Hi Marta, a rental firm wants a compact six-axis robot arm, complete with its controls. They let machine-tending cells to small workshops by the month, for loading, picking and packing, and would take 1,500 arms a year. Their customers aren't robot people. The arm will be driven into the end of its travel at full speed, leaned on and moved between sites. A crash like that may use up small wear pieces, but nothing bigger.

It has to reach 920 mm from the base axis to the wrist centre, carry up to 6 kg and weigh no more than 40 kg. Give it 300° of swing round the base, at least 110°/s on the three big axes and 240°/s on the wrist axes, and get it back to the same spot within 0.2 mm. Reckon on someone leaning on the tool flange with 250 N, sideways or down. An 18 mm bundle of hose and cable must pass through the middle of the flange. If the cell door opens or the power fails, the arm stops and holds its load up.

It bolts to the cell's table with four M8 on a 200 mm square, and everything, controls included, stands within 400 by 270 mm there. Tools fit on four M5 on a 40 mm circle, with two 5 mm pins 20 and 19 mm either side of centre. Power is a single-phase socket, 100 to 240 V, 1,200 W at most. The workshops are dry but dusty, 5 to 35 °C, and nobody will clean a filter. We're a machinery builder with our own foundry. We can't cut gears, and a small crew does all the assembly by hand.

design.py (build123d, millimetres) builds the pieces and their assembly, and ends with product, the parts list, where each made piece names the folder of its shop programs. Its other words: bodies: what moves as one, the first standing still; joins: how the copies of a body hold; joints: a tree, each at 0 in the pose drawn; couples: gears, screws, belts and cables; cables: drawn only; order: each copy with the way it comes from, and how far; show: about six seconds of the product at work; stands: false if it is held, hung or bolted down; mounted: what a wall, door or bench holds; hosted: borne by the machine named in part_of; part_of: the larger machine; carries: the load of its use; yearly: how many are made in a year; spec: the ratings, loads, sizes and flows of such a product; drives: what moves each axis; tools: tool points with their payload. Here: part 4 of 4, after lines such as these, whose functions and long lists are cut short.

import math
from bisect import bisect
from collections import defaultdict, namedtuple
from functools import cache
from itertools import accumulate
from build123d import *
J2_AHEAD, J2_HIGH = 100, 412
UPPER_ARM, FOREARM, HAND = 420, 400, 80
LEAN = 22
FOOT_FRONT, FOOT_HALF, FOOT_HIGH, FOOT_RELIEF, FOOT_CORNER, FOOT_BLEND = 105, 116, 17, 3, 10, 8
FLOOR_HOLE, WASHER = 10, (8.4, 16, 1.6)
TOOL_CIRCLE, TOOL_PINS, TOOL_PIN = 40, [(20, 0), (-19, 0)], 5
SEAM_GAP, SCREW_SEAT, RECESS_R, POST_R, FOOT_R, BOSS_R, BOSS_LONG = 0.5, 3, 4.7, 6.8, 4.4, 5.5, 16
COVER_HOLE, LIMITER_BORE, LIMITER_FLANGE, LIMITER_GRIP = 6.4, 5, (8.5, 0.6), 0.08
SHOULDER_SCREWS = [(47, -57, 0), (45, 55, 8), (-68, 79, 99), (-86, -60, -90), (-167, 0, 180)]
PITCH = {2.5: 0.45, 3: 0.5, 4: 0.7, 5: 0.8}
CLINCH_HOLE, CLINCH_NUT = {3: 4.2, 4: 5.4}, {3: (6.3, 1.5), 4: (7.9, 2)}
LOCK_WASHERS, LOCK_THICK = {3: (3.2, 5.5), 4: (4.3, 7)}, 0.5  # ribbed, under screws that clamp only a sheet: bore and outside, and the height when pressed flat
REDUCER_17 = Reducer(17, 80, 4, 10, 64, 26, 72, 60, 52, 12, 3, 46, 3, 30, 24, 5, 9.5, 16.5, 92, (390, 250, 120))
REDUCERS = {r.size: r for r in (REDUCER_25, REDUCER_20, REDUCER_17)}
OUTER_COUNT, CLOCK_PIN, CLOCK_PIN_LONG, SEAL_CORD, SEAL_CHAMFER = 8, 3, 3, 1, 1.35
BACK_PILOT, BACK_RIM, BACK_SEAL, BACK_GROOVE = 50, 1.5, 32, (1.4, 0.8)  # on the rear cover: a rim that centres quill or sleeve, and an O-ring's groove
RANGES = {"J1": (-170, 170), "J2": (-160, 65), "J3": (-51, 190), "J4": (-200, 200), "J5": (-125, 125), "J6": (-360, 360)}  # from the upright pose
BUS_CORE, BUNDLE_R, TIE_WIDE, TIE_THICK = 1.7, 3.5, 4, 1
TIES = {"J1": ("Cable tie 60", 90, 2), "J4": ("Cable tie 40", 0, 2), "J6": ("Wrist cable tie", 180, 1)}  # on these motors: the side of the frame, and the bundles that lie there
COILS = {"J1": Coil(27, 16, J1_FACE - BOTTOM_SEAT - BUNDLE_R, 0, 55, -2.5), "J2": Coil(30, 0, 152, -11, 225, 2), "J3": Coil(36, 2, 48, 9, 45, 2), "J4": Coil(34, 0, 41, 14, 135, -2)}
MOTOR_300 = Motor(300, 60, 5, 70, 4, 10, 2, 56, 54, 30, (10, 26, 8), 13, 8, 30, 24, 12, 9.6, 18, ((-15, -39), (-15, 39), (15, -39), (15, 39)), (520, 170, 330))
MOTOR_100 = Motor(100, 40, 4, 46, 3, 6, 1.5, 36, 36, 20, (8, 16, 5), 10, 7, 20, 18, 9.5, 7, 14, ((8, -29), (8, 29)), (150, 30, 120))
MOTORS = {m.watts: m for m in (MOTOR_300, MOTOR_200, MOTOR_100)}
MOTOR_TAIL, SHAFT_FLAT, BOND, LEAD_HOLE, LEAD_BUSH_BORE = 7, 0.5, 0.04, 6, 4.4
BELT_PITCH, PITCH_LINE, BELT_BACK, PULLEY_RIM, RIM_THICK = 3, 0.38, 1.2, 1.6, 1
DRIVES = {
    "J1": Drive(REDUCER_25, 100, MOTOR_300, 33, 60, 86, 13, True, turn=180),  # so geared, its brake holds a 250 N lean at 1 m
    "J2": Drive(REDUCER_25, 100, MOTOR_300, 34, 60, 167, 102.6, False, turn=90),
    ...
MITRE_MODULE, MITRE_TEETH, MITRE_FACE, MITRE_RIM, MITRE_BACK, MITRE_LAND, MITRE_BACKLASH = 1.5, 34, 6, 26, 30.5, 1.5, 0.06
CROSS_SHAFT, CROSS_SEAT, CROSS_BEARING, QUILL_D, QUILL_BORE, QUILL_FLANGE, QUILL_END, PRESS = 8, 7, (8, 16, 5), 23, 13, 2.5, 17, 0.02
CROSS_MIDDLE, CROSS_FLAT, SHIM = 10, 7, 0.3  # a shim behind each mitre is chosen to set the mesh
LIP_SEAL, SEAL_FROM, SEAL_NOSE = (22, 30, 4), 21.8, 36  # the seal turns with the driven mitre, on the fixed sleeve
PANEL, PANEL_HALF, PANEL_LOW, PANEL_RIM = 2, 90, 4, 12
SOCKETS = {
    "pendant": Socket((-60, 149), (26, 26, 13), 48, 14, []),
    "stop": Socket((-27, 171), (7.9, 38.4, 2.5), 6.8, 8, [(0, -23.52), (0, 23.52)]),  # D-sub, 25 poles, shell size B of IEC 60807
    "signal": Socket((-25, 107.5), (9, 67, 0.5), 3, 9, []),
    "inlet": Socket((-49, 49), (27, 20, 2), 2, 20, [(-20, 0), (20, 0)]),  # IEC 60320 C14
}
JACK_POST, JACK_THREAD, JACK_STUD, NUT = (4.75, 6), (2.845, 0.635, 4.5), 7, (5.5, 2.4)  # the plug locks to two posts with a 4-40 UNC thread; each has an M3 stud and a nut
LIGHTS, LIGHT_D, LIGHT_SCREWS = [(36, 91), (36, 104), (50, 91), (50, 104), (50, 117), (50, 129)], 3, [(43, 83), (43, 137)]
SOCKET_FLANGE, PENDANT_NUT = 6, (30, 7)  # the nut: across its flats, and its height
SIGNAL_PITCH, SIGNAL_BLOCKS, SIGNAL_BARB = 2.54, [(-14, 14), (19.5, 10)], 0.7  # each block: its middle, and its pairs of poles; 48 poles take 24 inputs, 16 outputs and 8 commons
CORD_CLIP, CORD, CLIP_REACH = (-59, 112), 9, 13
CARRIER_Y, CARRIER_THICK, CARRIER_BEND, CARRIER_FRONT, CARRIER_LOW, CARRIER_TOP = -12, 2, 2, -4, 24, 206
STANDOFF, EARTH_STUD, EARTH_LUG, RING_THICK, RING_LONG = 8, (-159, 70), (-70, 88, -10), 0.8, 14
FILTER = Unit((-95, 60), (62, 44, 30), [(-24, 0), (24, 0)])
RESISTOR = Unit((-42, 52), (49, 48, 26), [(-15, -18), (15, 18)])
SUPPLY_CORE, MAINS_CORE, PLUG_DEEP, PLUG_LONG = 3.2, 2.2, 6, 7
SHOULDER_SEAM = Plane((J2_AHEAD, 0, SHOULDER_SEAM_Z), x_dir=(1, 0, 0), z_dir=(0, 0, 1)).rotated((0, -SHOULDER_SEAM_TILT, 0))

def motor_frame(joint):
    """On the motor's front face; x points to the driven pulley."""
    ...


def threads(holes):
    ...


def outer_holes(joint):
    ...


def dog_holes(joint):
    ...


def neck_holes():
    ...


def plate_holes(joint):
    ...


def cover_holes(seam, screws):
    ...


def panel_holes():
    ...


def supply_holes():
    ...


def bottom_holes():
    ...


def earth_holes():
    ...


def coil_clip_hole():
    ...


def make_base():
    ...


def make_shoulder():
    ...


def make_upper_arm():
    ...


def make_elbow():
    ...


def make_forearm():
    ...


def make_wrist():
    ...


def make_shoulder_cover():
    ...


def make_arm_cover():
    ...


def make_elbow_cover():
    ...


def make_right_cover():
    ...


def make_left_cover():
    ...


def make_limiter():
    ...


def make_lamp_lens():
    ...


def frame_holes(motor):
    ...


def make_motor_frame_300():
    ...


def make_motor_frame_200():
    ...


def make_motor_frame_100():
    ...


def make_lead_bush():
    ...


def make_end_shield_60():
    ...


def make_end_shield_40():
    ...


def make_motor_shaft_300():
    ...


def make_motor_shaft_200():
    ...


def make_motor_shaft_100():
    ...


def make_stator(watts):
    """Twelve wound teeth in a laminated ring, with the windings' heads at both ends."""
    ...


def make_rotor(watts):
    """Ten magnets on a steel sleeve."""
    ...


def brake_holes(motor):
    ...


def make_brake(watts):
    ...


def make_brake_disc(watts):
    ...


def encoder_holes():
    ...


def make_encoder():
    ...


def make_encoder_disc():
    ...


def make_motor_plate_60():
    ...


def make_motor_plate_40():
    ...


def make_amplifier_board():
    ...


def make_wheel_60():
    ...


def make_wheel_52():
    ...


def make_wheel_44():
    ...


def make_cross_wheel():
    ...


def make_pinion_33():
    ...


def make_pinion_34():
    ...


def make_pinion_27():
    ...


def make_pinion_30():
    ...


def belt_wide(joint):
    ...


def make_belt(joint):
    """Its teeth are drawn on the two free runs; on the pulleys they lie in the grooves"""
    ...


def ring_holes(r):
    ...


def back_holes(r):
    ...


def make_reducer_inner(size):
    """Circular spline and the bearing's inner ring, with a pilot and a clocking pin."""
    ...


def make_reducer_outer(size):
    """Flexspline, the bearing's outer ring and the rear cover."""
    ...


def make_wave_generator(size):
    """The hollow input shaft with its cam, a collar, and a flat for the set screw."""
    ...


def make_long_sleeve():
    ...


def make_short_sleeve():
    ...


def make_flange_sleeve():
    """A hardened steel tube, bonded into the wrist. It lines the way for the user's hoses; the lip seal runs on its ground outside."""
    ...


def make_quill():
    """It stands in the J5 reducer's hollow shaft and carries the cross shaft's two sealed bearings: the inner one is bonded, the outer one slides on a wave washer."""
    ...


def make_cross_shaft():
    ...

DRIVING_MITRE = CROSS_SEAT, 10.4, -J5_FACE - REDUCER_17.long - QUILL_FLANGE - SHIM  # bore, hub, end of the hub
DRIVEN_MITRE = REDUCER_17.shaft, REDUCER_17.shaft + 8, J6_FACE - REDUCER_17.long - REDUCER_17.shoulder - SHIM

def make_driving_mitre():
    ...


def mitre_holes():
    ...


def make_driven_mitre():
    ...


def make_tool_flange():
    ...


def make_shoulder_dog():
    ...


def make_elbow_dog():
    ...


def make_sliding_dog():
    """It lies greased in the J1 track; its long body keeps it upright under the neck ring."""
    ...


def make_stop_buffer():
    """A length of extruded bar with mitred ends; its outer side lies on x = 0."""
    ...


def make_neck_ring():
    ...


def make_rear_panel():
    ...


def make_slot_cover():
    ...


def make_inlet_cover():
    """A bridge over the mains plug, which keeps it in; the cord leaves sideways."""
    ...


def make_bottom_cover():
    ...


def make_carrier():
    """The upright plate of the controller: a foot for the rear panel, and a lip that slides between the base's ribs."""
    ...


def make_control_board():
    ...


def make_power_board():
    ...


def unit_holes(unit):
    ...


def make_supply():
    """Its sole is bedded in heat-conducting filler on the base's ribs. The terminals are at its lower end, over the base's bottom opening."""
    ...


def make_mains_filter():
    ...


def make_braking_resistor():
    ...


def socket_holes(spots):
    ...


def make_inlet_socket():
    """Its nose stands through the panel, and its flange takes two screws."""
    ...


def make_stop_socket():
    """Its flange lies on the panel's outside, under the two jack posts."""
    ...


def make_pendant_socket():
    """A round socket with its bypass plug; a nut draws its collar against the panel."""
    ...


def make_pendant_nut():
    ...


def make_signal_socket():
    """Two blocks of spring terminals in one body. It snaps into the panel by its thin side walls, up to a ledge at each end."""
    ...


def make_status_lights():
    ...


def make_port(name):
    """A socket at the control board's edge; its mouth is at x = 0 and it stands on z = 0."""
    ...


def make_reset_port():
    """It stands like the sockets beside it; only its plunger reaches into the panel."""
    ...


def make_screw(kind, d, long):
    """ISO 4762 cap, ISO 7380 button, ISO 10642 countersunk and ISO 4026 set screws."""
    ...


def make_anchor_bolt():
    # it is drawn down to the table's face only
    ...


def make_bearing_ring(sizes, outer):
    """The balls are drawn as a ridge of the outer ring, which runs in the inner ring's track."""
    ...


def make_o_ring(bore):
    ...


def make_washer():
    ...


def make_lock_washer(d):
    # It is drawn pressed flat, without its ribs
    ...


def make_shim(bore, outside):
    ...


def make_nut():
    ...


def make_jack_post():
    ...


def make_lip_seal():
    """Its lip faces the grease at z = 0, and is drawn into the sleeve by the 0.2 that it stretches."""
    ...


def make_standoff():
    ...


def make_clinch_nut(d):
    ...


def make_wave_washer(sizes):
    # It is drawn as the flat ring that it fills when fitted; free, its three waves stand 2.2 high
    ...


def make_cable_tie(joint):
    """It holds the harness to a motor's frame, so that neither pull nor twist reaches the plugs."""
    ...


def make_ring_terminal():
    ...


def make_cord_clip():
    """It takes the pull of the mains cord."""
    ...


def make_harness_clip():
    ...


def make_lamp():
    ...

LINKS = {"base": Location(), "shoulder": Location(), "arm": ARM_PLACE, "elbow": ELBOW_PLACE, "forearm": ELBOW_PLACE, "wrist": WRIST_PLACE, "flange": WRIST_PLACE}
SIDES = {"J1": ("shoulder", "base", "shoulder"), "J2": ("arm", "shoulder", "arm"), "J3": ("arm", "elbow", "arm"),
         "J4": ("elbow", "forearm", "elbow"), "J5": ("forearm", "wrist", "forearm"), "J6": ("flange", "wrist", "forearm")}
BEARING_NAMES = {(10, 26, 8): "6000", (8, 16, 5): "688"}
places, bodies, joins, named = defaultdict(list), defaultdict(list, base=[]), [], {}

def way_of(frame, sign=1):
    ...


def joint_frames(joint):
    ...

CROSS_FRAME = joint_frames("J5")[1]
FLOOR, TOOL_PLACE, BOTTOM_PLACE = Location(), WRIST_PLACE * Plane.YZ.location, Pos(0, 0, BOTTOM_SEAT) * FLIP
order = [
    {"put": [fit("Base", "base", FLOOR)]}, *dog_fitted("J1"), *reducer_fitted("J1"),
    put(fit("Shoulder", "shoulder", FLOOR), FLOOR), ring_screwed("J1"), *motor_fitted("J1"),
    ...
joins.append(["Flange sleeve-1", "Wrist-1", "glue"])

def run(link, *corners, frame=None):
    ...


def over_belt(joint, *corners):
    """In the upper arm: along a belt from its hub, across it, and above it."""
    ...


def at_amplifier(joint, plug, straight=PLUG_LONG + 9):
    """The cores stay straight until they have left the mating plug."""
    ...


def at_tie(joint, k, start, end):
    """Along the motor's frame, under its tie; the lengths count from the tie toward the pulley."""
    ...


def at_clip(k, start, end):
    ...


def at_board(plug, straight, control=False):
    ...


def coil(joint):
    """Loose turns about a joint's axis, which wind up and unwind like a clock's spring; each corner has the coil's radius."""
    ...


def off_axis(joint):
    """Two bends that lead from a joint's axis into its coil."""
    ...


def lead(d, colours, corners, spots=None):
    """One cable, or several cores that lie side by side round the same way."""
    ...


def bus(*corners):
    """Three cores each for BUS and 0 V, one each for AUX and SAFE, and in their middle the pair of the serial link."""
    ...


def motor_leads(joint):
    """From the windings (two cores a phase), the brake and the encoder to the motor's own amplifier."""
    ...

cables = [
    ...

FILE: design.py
    *lead(5, "yellow", run("base", (-165, 27, 171), (-150, 27, 171)) + at_board("stop", 22, True)[::-1]),
    *lead(5, "grey", run("base", (-159, 60, 149), (-130, 60, 149)) + at_board("pendant", 40, True)[::-1]),
    *lead(5, "grey", run("base", (-164, 25, 107.5), (-150, 25, 107.5)) + at_board("signal", 22, True)[::-1]),
    *lead(2.4, "grey", run("base", (-167, -43, 110), (-159, -43, 110), (-159, -46, 189)) + at_board("lights", 14)[::-1]),
    # Through each of J1 to J4 the harness is held only at a clip or tie before the joint and at one behind it; between them lie the run along the axis and the coil.
    # There its cores, rated for 360 degrees of twist a metre each way, lie loose and greased in a thin braided sleeve, which is not drawn
    *bus(*at_board("arm", PLUG_LONG + 9), *at_clip(0, 9, -50), *run("base", (2, -71, 54), (-70, -70, 54), (-31, -63, 12.5)), *at_clip(-1, -8, 14), *coil("J1")[::-1], *off_axis("J1")[::-1],
         *run("base", (0, 0, 70), (0, 12, 145), (0, 12, 170), (0, 0, 224)), *run("shoulder", (0, 0, 342), (14, 44, 342)),
         *at_tie("J1", 0, 19, -20), *run("shoulder", (39, 55, 410)), *at_amplifier("J1", "in")[::-1]),
    *bus(*at_amplifier("J1", "out"), *run("shoulder", (59, 58, 410)), *at_tie("J1", 1, -20, 19), *run("shoulder", (71, 59, 343), (67, 56, 390)), *coil("J2")[::-1], *off_axis("J2")[::-1], *run("shoulder", (J2_AHEAD, -30, J2_HIGH)),
         *run("arm", (0, -132, 0), (-20, -128, -28)), *at_clip(1, 21, -20), *run("arm", (38, -127, -8)), *at_amplifier("J2", "in", 22)[::-1]),
    *bus(*at_amplifier("J2", "out"), *over_belt("J2", (37.5, 29, 21), (120, 27, 21), (160, 24, 19)), *at_clip(2, -18, 18), *over_belt("J3", (150, -22, 28), (21.5, -24, 32)), *at_amplifier("J3", "in")[::-1]),
    *bus(*at_amplifier("J3", "out", 19), *run("arm", (33, -120, 422)), *at_clip(3, 14, -18), *run("arm", (-24, -125, 454), (-19, -129, 432), (0, -129, UPPER_ARM), (0, -118, UPPER_ARM)),
         *off_axis("J3"), *coil("J3"), *run("elbow", (41, 1, 34), (66, -4, 36)), *at_tie("J4", 0, 17, -14), *run("elbow", (6, -11, 10.5)), *at_amplifier("J4", "in")[::-1]),
    *bus(*at_amplifier("J4", "out"), *run("elbow", (6, -11, -10.5)), *at_tie("J4", 1, -14, 9), *run("elbow", (65, 0, 0), (78, 0, 0)), *run("forearm", (133, 0, 0), (133, -COILS["J4"].r, 12)), *coil("J4"),
         *run("forearm", (164, -38, -26), (174, -62, -22)), *at_tie("J6", 0, 18, -14), *run("forearm", (168, -10, -20), (176, 4, -47)), *at_amplifier("J6", "in", PLUG_LONG + 8.2)[::-1]),
    *bus(*at_amplifier("J6", "out", PLUG_LONG + 8.2), *at_amplifier("J5", "in", PLUG_LONG + 8.2)[::-1]),
    *(cable for joint in DRIVES for cable in motor_leads(joint)),
    *lead(0.9, "white black", at_amplifier("J3", "lamp", 6) + over_belt("J3", (106, -25.5, 19), (30, -25.5, 19), (0, -32, 15)) + run("arm", (-22, -108, 448), (-1.5, -106, UPPER_ARM + 53))),
]

if __name__ == "__main__":
    assembly = Compound(children=[
        places["Base"][0] * make_base(),  # Base-1
        places["Shoulder"][0] * make_shoulder(),  # Shoulder-1
        places["Upper arm"][0] * make_upper_arm(),  # Upper arm-1
        places["Elbow"][0] * make_elbow(),  # Elbow-1
        places["Forearm"][0] * make_forearm(),  # Forearm-1
        places["Wrist"][0] * make_wrist(),  # Wrist-1
        places["Tool flange"][0] * make_tool_flange(),  # Tool flange-1
        *[place * make_amplifier_board() for place in places["Amplifier board"]],  # Amplifier board
        *[place * make_anchor_bolt() for place in places["Anchor bolt"]],  # Anchor bolt
        places["Arm cover"][0] * make_arm_cover(),  # Arm cover-1
        *[place * make_bearing_ring(MOTOR_300.bearing, outer=False) for place in places["Bearing 6000 inner"]],  # Bearing 6000 inner
        *[place * make_bearing_ring(MOTOR_300.bearing, outer=True) for place in places["Bearing 6000 outer"]],  # Bearing 6000 outer
        *[place * make_bearing_ring(CROSS_BEARING, outer=False) for place in places["Bearing 688 inner"]],  # Bearing 688 inner
        *[place * make_bearing_ring(CROSS_BEARING, outer=True) for place in places["Bearing 688 outer"]],  # Bearing 688 outer
        places["Bottom cover"][0] * make_bottom_cover(),  # Bottom cover-1
        *[place * make_brake(100) for place in places["Brake 40"]],  # Brake 40
        *[place * make_brake(300) for place in places["Brake 60"]],  # Brake 60
        *[place * make_brake_disc(100) for place in places["Brake disc 40"]],  # Brake disc 40
        *[place * make_brake_disc(300) for place in places["Brake disc 60"]],  # Brake disc 60
        places["Braking resistor"][0] * make_braking_resistor(),  # Braking resistor-1
        places["Cable tie 40"][0] * make_cable_tie("J4"),  # Cable tie 40-1
        places["Cable tie 60"][0] * make_cable_tie("J1"),  # Cable tie 60-1
        places["Carrier"][0] * make_carrier(),  # Carrier-1
        *[place * make_clinch_nut(3) for place in places["Clinch nut M3"]],  # Clinch nut M3
        *[place * make_clinch_nut(4) for place in places["Clinch nut M4"]],  # Clinch nut M4
        places["Computer port"][0] * make_port("computer"),  # Computer port-1
        places["Control board"][0] * make_control_board(),  # Control board-1
        places["Cord clip"][0] * make_cord_clip(),  # Cord clip-1
        places["Cross shaft"][0] * make_cross_shaft(),  # Cross shaft-1
        places["Cross wheel"][0] * make_cross_wheel(),  # Cross wheel-1
        places["Driven mitre"][0] * make_driven_mitre(),  # Driven mitre-1
        places["Driving mitre"][0] * make_driving_mitre(),  # Driving mitre-1
        places["Elbow cover"][0] * make_elbow_cover(),  # Elbow cover-1
        places["Elbow dog"][0] * make_elbow_dog(),  # Elbow dog-1
        *[place * make_encoder() for place in places["Encoder"]],  # Encoder
        *[place * make_encoder_disc() for place in places["Encoder disc"]],  # Encoder disc
        *[place * make_end_shield_40() for place in places["End shield 40"]],  # End shield 40
        *[place * make_end_shield_60() for place in places["End shield 60"]],  # End shield 60
        places["Flange sleeve"][0] * make_flange_sleeve(),  # Flange sleeve-1
        *[place * make_harness_clip() for place in places["Harness clip"]],  # Harness clip
        places["Inlet cover"][0] * make_inlet_cover(),  # Inlet cover-1
        places["Inlet socket"][0] * make_inlet_socket(),  # Inlet socket-1
        places["J1 belt"][0] * make_belt("J1"),  # J1 belt-1
        places["J2 belt"][0] * make_belt("J2"),  # J2 belt-1
        places["J3 belt"][0] * make_belt("J3"),  # J3 belt-1
        places["J4 belt"][0] * make_belt("J4"),  # J4 belt-1
        places["J5 belt"][0] * make_belt("J5"),  # J5 belt-1
        places["J6 belt"][0] * make_belt("J6"),  # J6 belt-1
        *[place * make_jack_post() for place in places["Jack post"]],  # Jack post
        places["Lamp"][0] * make_lamp(),  # Lamp-1
        places["Lamp lens"][0] * make_lamp_lens(),  # Lamp lens-1
        *[place * make_lead_bush() for place in places["Lead bush"]],  # Lead bush
        places["Left cover"][0] * make_left_cover(),  # Left cover-1
        *[place * make_limiter() for place in places["Limiter"]],  # Limiter
        places["Lip seal"][0] * make_lip_seal(),  # Lip seal-1
        *[place * make_lock_washer(3) for place in places["Lock washer M3"]],  # Lock washer M3
        *[place * make_lock_washer(4) for place in places["Lock washer M4"]],  # Lock washer M4
        *[place * make_long_sleeve() for place in places["Long sleeve"]],  # Long sleeve
        places["Mains filter"][0] * make_mains_filter(),  # Mains filter-1
        places["Memory port"][0] * make_port("memory"),  # Memory port-1
        *[place * make_motor_frame_100() for place in places["Motor frame 100"]],  # Motor frame 100
        places["Motor frame 200"][0] * make_motor_frame_200(),  # Motor frame 200-1
        *[place * make_motor_frame_300() for place in places["Motor frame 300"]],  # Motor frame 300
        *[place * make_motor_plate_40() for place in places["Motor plate 40"]],  # Motor plate 40
        *[place * make_motor_plate_60() for place in places["Motor plate 60"]],  # Motor plate 60
        *[place * make_motor_shaft_100() for place in places["Motor shaft 100"]],  # Motor shaft 100
        places["Motor shaft 200"][0] * make_motor_shaft_200(),  # Motor shaft 200-1
        *[place * make_motor_shaft_300() for place in places["Motor shaft 300"]],  # Motor shaft 300
        places["Neck ring"][0] * make_neck_ring(),  # Neck ring-1
        places["Network port"][0] * make_port("network"),  # Network port-1
        *[place * make_nut() for place in places["Nut M3"]],  # Nut M3
        places["O-ring 32"][0] * make_o_ring(BACK_SEAL),  # O-ring 32-1
        *[place * make_o_ring(64) for place in places["O-ring 64"]],  # O-ring 64
        places["O-ring 72"][0] * make_o_ring(72),  # O-ring 72-1
        *[place * make_o_ring(88) for place in places["O-ring 88"]],  # O-ring 88
        places["Pendant nut"][0] * make_pendant_nut(),  # Pendant nut-1
        places["Pendant socket"][0] * make_pendant_socket(),  # Pendant socket-1
        *[place * make_pinion_27() for place in places["Pinion 27"]],  # Pinion 27
        places["Pinion 30"][0] * make_pinion_30(),  # Pinion 30-1
        places["Pinion 33"][0] * make_pinion_33(),  # Pinion 33-1
        *[place * make_pinion_34() for place in places["Pinion 34"]],  # Pinion 34
        places["Power board"][0] * make_power_board(),  # Power board-1
        places["Quill"][0] * make_quill(),  # Quill-1
        places["Rear panel"][0] * make_rear_panel(),  # Rear panel-1
        *[place * make_reducer_inner(17) for place in places["Reducer 17 inner"]],  # Reducer 17 inner
        *[place * make_reducer_outer(17) for place in places["Reducer 17 outer"]],  # Reducer 17 outer
        places["Reducer 20 inner"][0] * make_reducer_inner(20),  # Reducer 20 inner-1
        places["Reducer 20 outer"][0] * make_reducer_outer(20),  # Reducer 20 outer-1
        *[place * make_reducer_inner(25) for place in places["Reducer 25 inner"]],  # Reducer 25 inner
        *[place * make_reducer_outer(25) for place in places["Reducer 25 outer"]],  # Reducer 25 outer
        places["Reset port"][0] * make_reset_port(),  # Reset port-1
        places["Right cover"][0] * make_right_cover(),  # Right cover-1
        *[place * make_ring_terminal() for place in places["Ring terminal"]],  # Ring terminal
        *[place * make_rotor(100) for place in places["Rotor 100"]],  # Rotor 100
        places["Rotor 200"][0] * make_rotor(200),  # Rotor 200-1
        *[place * make_rotor(300) for place in places["Rotor 300"]],  # Rotor 300
        places["Shim 30"][0] * make_shim(REDUCER_17.shaft, 42),  # Shim 30-1
        places["Shim 7"][0] * make_shim(CROSS_SEAT, CROSS_MIDDLE),  # Shim 7-1
        places["Short sleeve"][0] * make_short_sleeve(),  # Short sleeve-1
        places["Shoulder cover"][0] * make_shoulder_cover(),  # Shoulder cover-1
        places["Shoulder dog"][0] * make_shoulder_dog(),  # Shoulder dog-1
        places["Signal socket"][0] * make_signal_socket(),  # Signal socket-1
        places["Sliding dog"][0] * make_sliding_dog(),  # Sliding dog-1
        places["Slot cover"][0] * make_slot_cover(),  # Slot cover-1
        *[place * make_standoff() for place in places["Standoff"]],  # Standoff
        *[place * make_stator(100) for place in places["Stator 100"]],  # Stator 100
        places["Stator 200"][0] * make_stator(200),  # Stator 200-1
        *[place * make_stator(300) for place in places["Stator 300"]],  # Stator 300
        places["Status lights"][0] * make_status_lights(),  # Status lights-1
        *[place * make_stop_buffer() for place in places["Stop buffer"]],  # Stop buffer
        places["Stop socket"][0] * make_stop_socket(),  # Stop socket-1
        places["Supply"][0] * make_supply(),  # Supply-1
        *[place * make_washer() for place in places["Washer"]],  # Washer
        *[place * make_wave_generator(17) for place in places["Wave generator 17"]],  # Wave generator 17
        places["Wave generator 20"][0] * make_wave_generator(20),  # Wave generator 20-1
        *[place * make_wave_generator(25) for place in places["Wave generator 25"]],  # Wave generator 25
        *[place * make_wave_washer(MOTOR_300.bearing) for place in places["Wave washer 6000"]],  # Wave washer 6000
        *[place * make_wave_washer(MOTOR_100.bearing) for place in places["Wave washer 688"]],  # Wave washer 688
        *[place * make_wheel_44() for place in places["Wheel 44"]],  # Wheel 44
        places["Wheel 52"][0] * make_wheel_52(),  # Wheel 52-1
        *[place * make_wheel_60() for place in places["Wheel 60"]],  # Wheel 60
        places["Wrist cable tie"][0] * make_cable_tie("J6"),  # Wrist cable tie-1
        *[place * make_screw("Button", 3, 6) for place in places["Button screw M3x6"]],  # Button screw M3x6
        *[place * make_screw("Button", 3, 8) for place in places["Button screw M3x8"]],  # Button screw M3x8
        *[place * make_screw("Button", 4, 8) for place in places["Button screw M4x8"]],  # Button screw M4x8
        *[place * make_screw("Cap", 2.5, 12) for place in places["Cap screw M2.5x12"]],  # Cap screw M2.5x12
        *[place * make_screw("Cap", 3, 12) for place in places["Cap screw M3x12"]],  # Cap screw M3x12
        *[place * make_screw("Cap", 3, 16) for place in places["Cap screw M3x16"]],  # Cap screw M3x16
        *[place * make_screw("Cap", 4, 10) for place in places["Cap screw M4x10"]],  # Cap screw M4x10
        *[place * make_screw("Cap", 4, 12) for place in places["Cap screw M4x12"]],  # Cap screw M4x12
        *[place * make_screw("Cap", 4, 20) for place in places["Cap screw M4x20"]],  # Cap screw M4x20
        *[place * make_screw("Cap", 5, 20) for place in places["Cap screw M5x20"]],  # Cap screw M5x20
        *[place * make_screw("Countersunk", 3, 6) for place in places["Countersunk screw M3x6"]],  # Countersunk screw M3x6
        *[place * make_screw("Countersunk", 3, 10) for place in places["Countersunk screw M3x10"]],  # Countersunk screw M3x10
        *[place * make_screw("Set", 3, 4) for place in places["Set screw M3x4"]],  # Set screw M3x4
        *[place * make_screw("Set", 4, 5) for place in places["Set screw M4x5"]],  # Set screw M4x5
    ])

WHITE_PAINT, WHITE_PLASTIC, CASTING, BAR = "#e9ecec paint", "#e9ecec plastic", "aluminium A356", "aluminium 6061-T6"
STANDARDS = {"Cap": "ISO4762", "Button": "ISO7380", "Countersunk": "ISO10642", "Set": "ISO4026"}


def made(name, material, finish, holes=()):
    return {name: {"folder": name.lower().replace(" ", "_"), "material": material, "finish": finish, **({"threads": threads(holes)} if holes else {})}}


def bought(name, sold_as, finish, grams, holes=(), material="steel"):
    return {name: {"bought": sold_as, "finish": finish, "material": material, "grams": grams, **({"threads": threads(holes)} if holes else {})}}


def motor_pieces(m):
    motor = f"frameless servo motor {m.stator} mm, 48 V {m.watts} W, {m.watts / 314:.2f} N m at 3000 rpm, 4500 rpm at most"
    brake = f"spring-applied brake {m.square} mm, 48 V {'7 W, 1.5' if m.watts > 100 else '5 W, 0.35'} N m"
    return (made(f"Motor frame {m.watts}", "aluminium 6063-T6", "black anodised aluminium", frame_holes(m)) | made(f"Motor shaft {m.watts}", "steel C45", "steel")
            | made(f"End shield {m.square}", BAR, "aluminium") | made(f"Motor plate {m.square}", "steel DC01", "zinc steel")
            | bought(f"Stator {m.watts}", motor, "copper", m.grams[0]) | bought(f"Rotor {m.watts}", motor, "nickel", m.grams[1])
            | bought(f"Brake {m.square}", brake, "blackened steel", round(0.9 * m.grams[2]), brake_holes(m)) | bought(f"Brake disc {m.square}", brake, "steel", round(0.1 * m.grams[2])))


def reducer_pieces(r):
    sold_as = f"strain wave reducer size {r.size}, hollow shaft, with crossed roller bearing and lip seals"
    return (bought(f"Reducer {r.size} outer", sold_as, "blackened steel", r.grams[0], back_holes(r)) | bought(f"Reducer {r.size} inner", sold_as, "steel", r.grams[1], ring_holes(r))
            | bought(f"Wave generator {r.size}", sold_as, "steel", r.grams[2]) | {f"O-ring {r.body}": {"bought": f"ORING {r.body}x{SEAL_CORD}", "material": "rubber NBR"}})


def every(tables):
    return {name: piece for table in tables for name, piece in table.items()}


def hinge(name, on, moves, frame, sign=1, span=None):
    words = {"range": span, "after": FIRST.get(name)}
    return {"name": name, "type": "hinge", "on": on, "moves": moves, "at": list(frame.position), "axis": way_of(frame, sign), **{word: value for word, value in words.items() if value}}

AXES = {joint: (on, moves, sense, [end - drawn for end in RANGES[joint]]) for joint, on, moves, sense, drawn in (
    ("J1", "base", "shoulder", 1, 0), ("J2", "shoulder", "arm", 1, LEAN), ("J3", "arm", "elbow", 1, -LEAN),
    ("J4", "elbow", "forearm", -1, 0), ("J5", "forearm", "wrist", 1, 0), ("J6", "wrist", "flange", 1, 0))}
FIRST = {"J2": {"J3": 190}}  # the arm reaches down beside its base only with the forearm swung over
# Rated and peak torque: the motor's, times ratio and efficiency, or the reducer's limit if that is lower; top speed.
RATINGS = {"J1": (133, 204, 118.8), "J2": (130, 204, 122.5), "J3": (64, 107, 141.2), "J4": (18, 23, 268.7), "J5": (17, 23, 296.8), "J6": (16, 23, 293.2)}


def gearing(joint):
    """The input shaft follows the joint through the reducer, and the rotor follows it through the belt."""
    (_, moves, sense, _), drive = AXES[joint], DRIVES[joint]
    on_inner = moves == SIDES[joint][0]
    return [{"follows": f"{joint} input", "drive": joint, "ratio": drive.ratio * (1 if on_inner else -1), "between": [named[f"{joint} input"], named[f"{joint} {'inner' if on_inner else 'outer'}"]], "unit": True},
            *([{"follows": "cross shaft", "drive": "J6 input", "ratio": -1, "between": ["Driving mitre-1", "Driven mitre-1"]}] if joint == "J6" else []),
            {"follows": f"{joint} rotor", "drive": "cross shaft" if joint == "J6" else f"{joint} input", "between": [named[f"{joint} pinion"], named[f"{joint} wheel"]], "belt": f"{joint} belt-1"}]


product = {
    "name": "Six-axis robot arm with built-in controller, 920 mm, 6 kg",
    "yearly": 1500,
    "pieces": every([
        made("Base", CASTING, WHITE_PAINT, outer_holes("J1") + panel_holes() + supply_holes() + bottom_holes() + earth_holes() + neck_holes() + [coil_clip_hole()]),
        made("Shoulder", CASTING, WHITE_PAINT, outer_holes("J2") + dog_holes("J2") + plate_holes("J1") + cover_holes(SHOULDER_SEAM, SHOULDER_SCREWS)),
        made("Upper arm", CASTING, WHITE_PAINT), made("Elbow", CASTING, WHITE_PAINT), made("Forearm", CASTING, WHITE_PAINT), made("Wrist", CASTING, "#0b2f7a paint"),
        made("Tool flange", BAR, "#2f93bb anodised aluminium"),
        *(made(f"{name} cover", "PC-ABS", WHITE_PLASTIC) for name in ("Shoulder", "Arm", "Elbow", "Right", "Left")), made("Lamp lens", "PC", "#f5a623 plastic"),
        *(motor_pieces(m) for m in MOTORS.values()), *(reducer_pieces(r) for r in REDUCERS.values()),
        bought("Encoder", "batteryless absolute encoder, 17 bits, 5 V", "black plastic", 22, encoder_holes(), "PBT-GF30"),
        bought("Encoder disc", "batteryless absolute encoder, 17 bits, 5 V", "steel", 4),
        *(made(name, BAR, "grey anodised aluminium") for name in places if name.startswith(("Wheel", "Pinion", "Cross wheel"))), made("Quill", BAR, "aluminium"),
        *(bought(f"{joint} belt", f"toothed belt HTD {d.belt * BELT_PITCH}-3M-{belt_wide(joint)}", "black rubber", round(d.belt * belt_wide(joint) / 130), material="rubber CR") for joint, d in DRIVES.items()),
        made("Cross shaft", "steel C45", "steel"),
        *(bought(f"{name} mitre", f"mitre gear, module {MITRE_MODULE}, {MITRE_TEETH} teeth, bore {bore} H7, case hardened to 58 HRC, ground, lapped in pairs", "steel", grams, holes, "case-hardening steel 16MnCr5")
          for name, bore, grams, holes in (("Driving", DRIVING_MITRE[0], 118, ()), ("Driven", DRIVEN_MITRE[0], 111, mitre_holes()))),
        *(made(f"{name} sleeve", "acetal (POM)", "black plastic") for name in ("Long", "Short")), made("Flange sleeve", "steel C45", "blackened steel"),
        bought("Lip seal", "radial shaft seal {} x {} x {}".format(*LIP_SEAL), "black rubber", 2, material="rubber NBR"),
        {f"O-ring {BACK_SEAL}": {"bought": f"ORING {BACK_SEAL}x{SEAL_CORD}", "material": "rubber NBR"}},
        *(bought(f"Shim {bore}", f"shim ring for a {bore} mm shaft, {SHIM} thick, from a set in steps of 0.05", "steel", grams) for bore, grams in ((CROSS_SEAT, 0.1), (REDUCER_17.shaft, 1.6))),
        *(made(f"{name} dog", "alloy steel 42CrMo4", "blackened steel") for name in ("Sliding", "Shoulder", "Elbow")), made("Stop buffer", "TPU", "#d9a520 plastic"), made("Neck ring", "steel DC01", "blackened steel"),
        bought("Limiter", f"knurled compression limiter with flange, for M4, {COVER_HOLE} x {SCREW_SEAT}", "zinc steel", 0.5),
        made("Rear panel", "steel DC01", "zinc steel"), made("Slot cover", "steel DC01", "zinc steel"), made("Inlet cover", "steel DC01", "zinc steel"), made("Bottom cover", "steel DC01", "zinc steel"),
        bought("Lead bush", f"cable bush for a {LEAD_HOLE} mm hole", "black plastic", 0.1, material="nylon PA66"),
        made("Carrier", "aluminium 5052-H32", "aluminium"), *(made(f"{name} board", "FR4", "green") for name in ("Amplifier", "Control", "Power")),
        bought("Supply", "power supply 100-240 V to 48 V 1000 W, conduction cooled", "aluminium", 1500, material="aluminium"),
        bought("Mains filter", "mains filter 250 V 16 A with fuse", "tin", 260, unit_holes(FILTER)),
        bought("Braking resistor", "aluminium-clad resistor 2.7 ohm 75 W with thermal switch", "brass", 90, unit_holes(RESISTOR), "aluminium"),
        *(bought(f"{name.title()} socket", sold_as, finish, grams, holes, "PBT-GF30 V0") for name, sold_as, finish, grams, holes in (
            ("stop", "D-sub socket, 25 poles, for the stop circuit", "nickel", 15, ()), ("inlet", "mains inlet IEC 60320, 250 V 15 A", "black plastic", 15, socket_holes(SOCKETS["inlet"].screws)),
            ("signal", f"snap-in terminal header, 48 poles at {SIGNAL_PITCH}, for 24 inputs and 16 outputs", "black plastic", 20, ()))),
        {"Jack post": {"bought": "D-sub jack post, 4-40 UNC inside, with M3 stud", "finish": "nickel", "material": "brass", "grams": 1.1,
                       "threads": [{"male": True, "d": 3, "pitch": PITCH[3], "from": [0, 0, 0], "to": [0, 0, -JACK_STUD]},
                                   {"male": False, "d": JACK_THREAD[0], "pitch": JACK_THREAD[1], "from": [0, 0, JACK_POST[1]], "to": [0, 0, JACK_POST[1] - JACK_THREAD[2]]}]},
         "Nut M3": {"bought": "ISO4032 M3", "finish": "zinc steel"}},
        {name: {"bought": sold_as, "finish": "nickel", "material": "brass", "grams": grams,
                "threads": [{"male": male, "d": SOCKETS["pendant"].nose[0], "pitch": 1, "from": [0, 0, 0], "to": [0, 0, PENDANT_NUT[1] + male * (PANEL + 1)]}]}
         for name, sold_as, grams, male in (("Pendant socket", "round 19-pole pendant socket with bypass plug", 70, True), ("Pendant nut", "hexagon panel nut, 26 mm, fine thread", 14, False))},
        bought("Status lights", "block of six indicator lamps, 3 V 10 mA each", "green plastic", 9, socket_holes(LIGHT_SCREWS), "PC"),
        *(bought(f"{name} port", sold_as, "nickel", grams) for name, sold_as, grams in (
            ("Reset", "right-angled push button PTS645, 5.85 plunger", 0.5), ("Memory", "USB A socket", 2), ("Computer", "USB B socket", 3), ("Network", "RJ45 socket with magnetics", 5))),
        {f"Bearing {name} {part}": {"bought": f"BEARING {name}"} for name in BEARING_NAMES.values() for part in ("outer", "inner")},
        {name: {"bought": f"{STANDARDS[name.split()[0]]} {name.split()[2]}", "finish": "zinc steel"} for name in places if " screw " in name},
        {"Anchor bolt": {"bought": "socket head anchor screw M8", "hosted": True, "material": "steel", "finish": "zinc steel", "grams": 18,
                         "threads": [{"male": True, "d": 8, "pitch": 1.25, "from": [0, 0, 0], "to": [0, 0, -FOOT_HIGH - WASHER[2]]}]}},
        {f"Clinch nut M{d}": {"bought": f"CLINCH M{d}"} for d in CLINCH_NUT},
        *(bought(f"Lock washer M{d}", f"ribbed lock washer for M{d}, {bore} x {outside} x {LOCK_THICK}", "zinc steel", grams, material="spring steel")
          for (d, (bore, outside)), grams in zip(LOCK_WASHERS.items(), (0.06, 0.09))),
        *(bought(f"Wave washer {name}", f"wave spring washer for a {name} bearing", "blackened steel", 0.3, material="spring steel") for name in BEARING_NAMES.values()),
        *(bought(name, f"ETFE cable tie, {TIE_WIDE} wide", "blue plastic", 1.5, material="ETFE") for name, *_ in TIES.values()),
        bought("Ring terminal", "crimp ring terminal M4 with locking teeth", "tin", 0.8, material="copper"), bought("Cord clip", f"P-clip for a {CORD} mm cord", "zinc steel", 4),
        bought("Harness clip", f"P-clip for a {2 * BUNDLE_R:g} mm bundle", "black plastic", 0.5, material="nylon PA66"),
        {"Standoff": {"bought": f"STANDOFF M3x{STANDOFF + CARRIER_THICK}"}, "Washer": {"bought": "ISO7089 M8", "finish": "zinc steel"}, "Lamp": {"bought": "LED 3", "finish": "#f5a623 plastic"}},
    ]),
    "bodies": bodies,
    "joins": joins,
    "joints": [*(hinge(joint, on, moves, joint_frames(joint)[0], sense, span) for joint, (on, moves, sense, span) in AXES.items()),
               *(hinge(f"{joint} input", "wrist" if joint == "J6" else SIDES[joint][2], f"{joint} input", joint_frames(joint)[0], AXES[joint][2]) for joint in AXES),
               hinge("cross shaft", "wrist", "cross shaft", CROSS_FRAME),
               *(hinge(f"{joint} rotor", SIDES[joint][2], f"{joint} rotor", LINKS[SIDES[joint][2]] * motor_frame(joint)) for joint in AXES)],
    "couples": [couple for joint in AXES for couple in gearing(joint)],
    "drives": [{"joint": joint, "by": [named[f"{joint} stator"], named[f"{joint} rotor"]], "rated": rated, "peak": peak, "speed": speed, "brake": True, **({"with": "J5"} if joint == "J6" else {})}
               for joint, (rated, peak, speed) in RATINGS.items()],
    "tools": [{"on": "Tool flange-1", "at": list((TOOL_PLACE * Pos(0, 0, HAND)).position), "payload_kg": 6}],
    "cables": cables,
    "order": order,
    "show": [{"move": {"J1": -70, "J2": -45, "J3": 25, "J5": -70}, "seconds": 1.2}, {"move": {"J2": -68, "J3": 33, "J5": -55, "J6": 90}, "seconds": 0.8},
             {"move": {"J2": -30, "J3": 30, "J5": -90}, "seconds": 0.8}, {"move": {"J1": 105, "J6": -120}, "seconds": 2.0},
             {"move": {"J2": -55, "J3": 70, "J4": 110, "J5": 55, "J6": 150}, "seconds": 1.1}, {"move": dict.fromkeys(AXES, 0), "seconds": 1.3}],
    "carries": [{"on": ["Tool flange-1"], "newtons": 59}],
    "stands": False,
    "part_of": "robot cell, to whose table it is bolted",
    "mounted": ["Base-1"],
    # The loads are a person who leans on the flange, or an emergency stop with the payload.
    "spec": {"grams": 40000, "volts": 230, "watts": 1200, "mates": [["Tool flange-1", f"PCD {TOOL_CIRCLE}"], ["Base-1", "holes 200"]],
             "loads": [{"on": "Tool flange-1", "newtons": 250, "way": way} for way in ([0, 1, 0], [0, 0, -1])]},
}
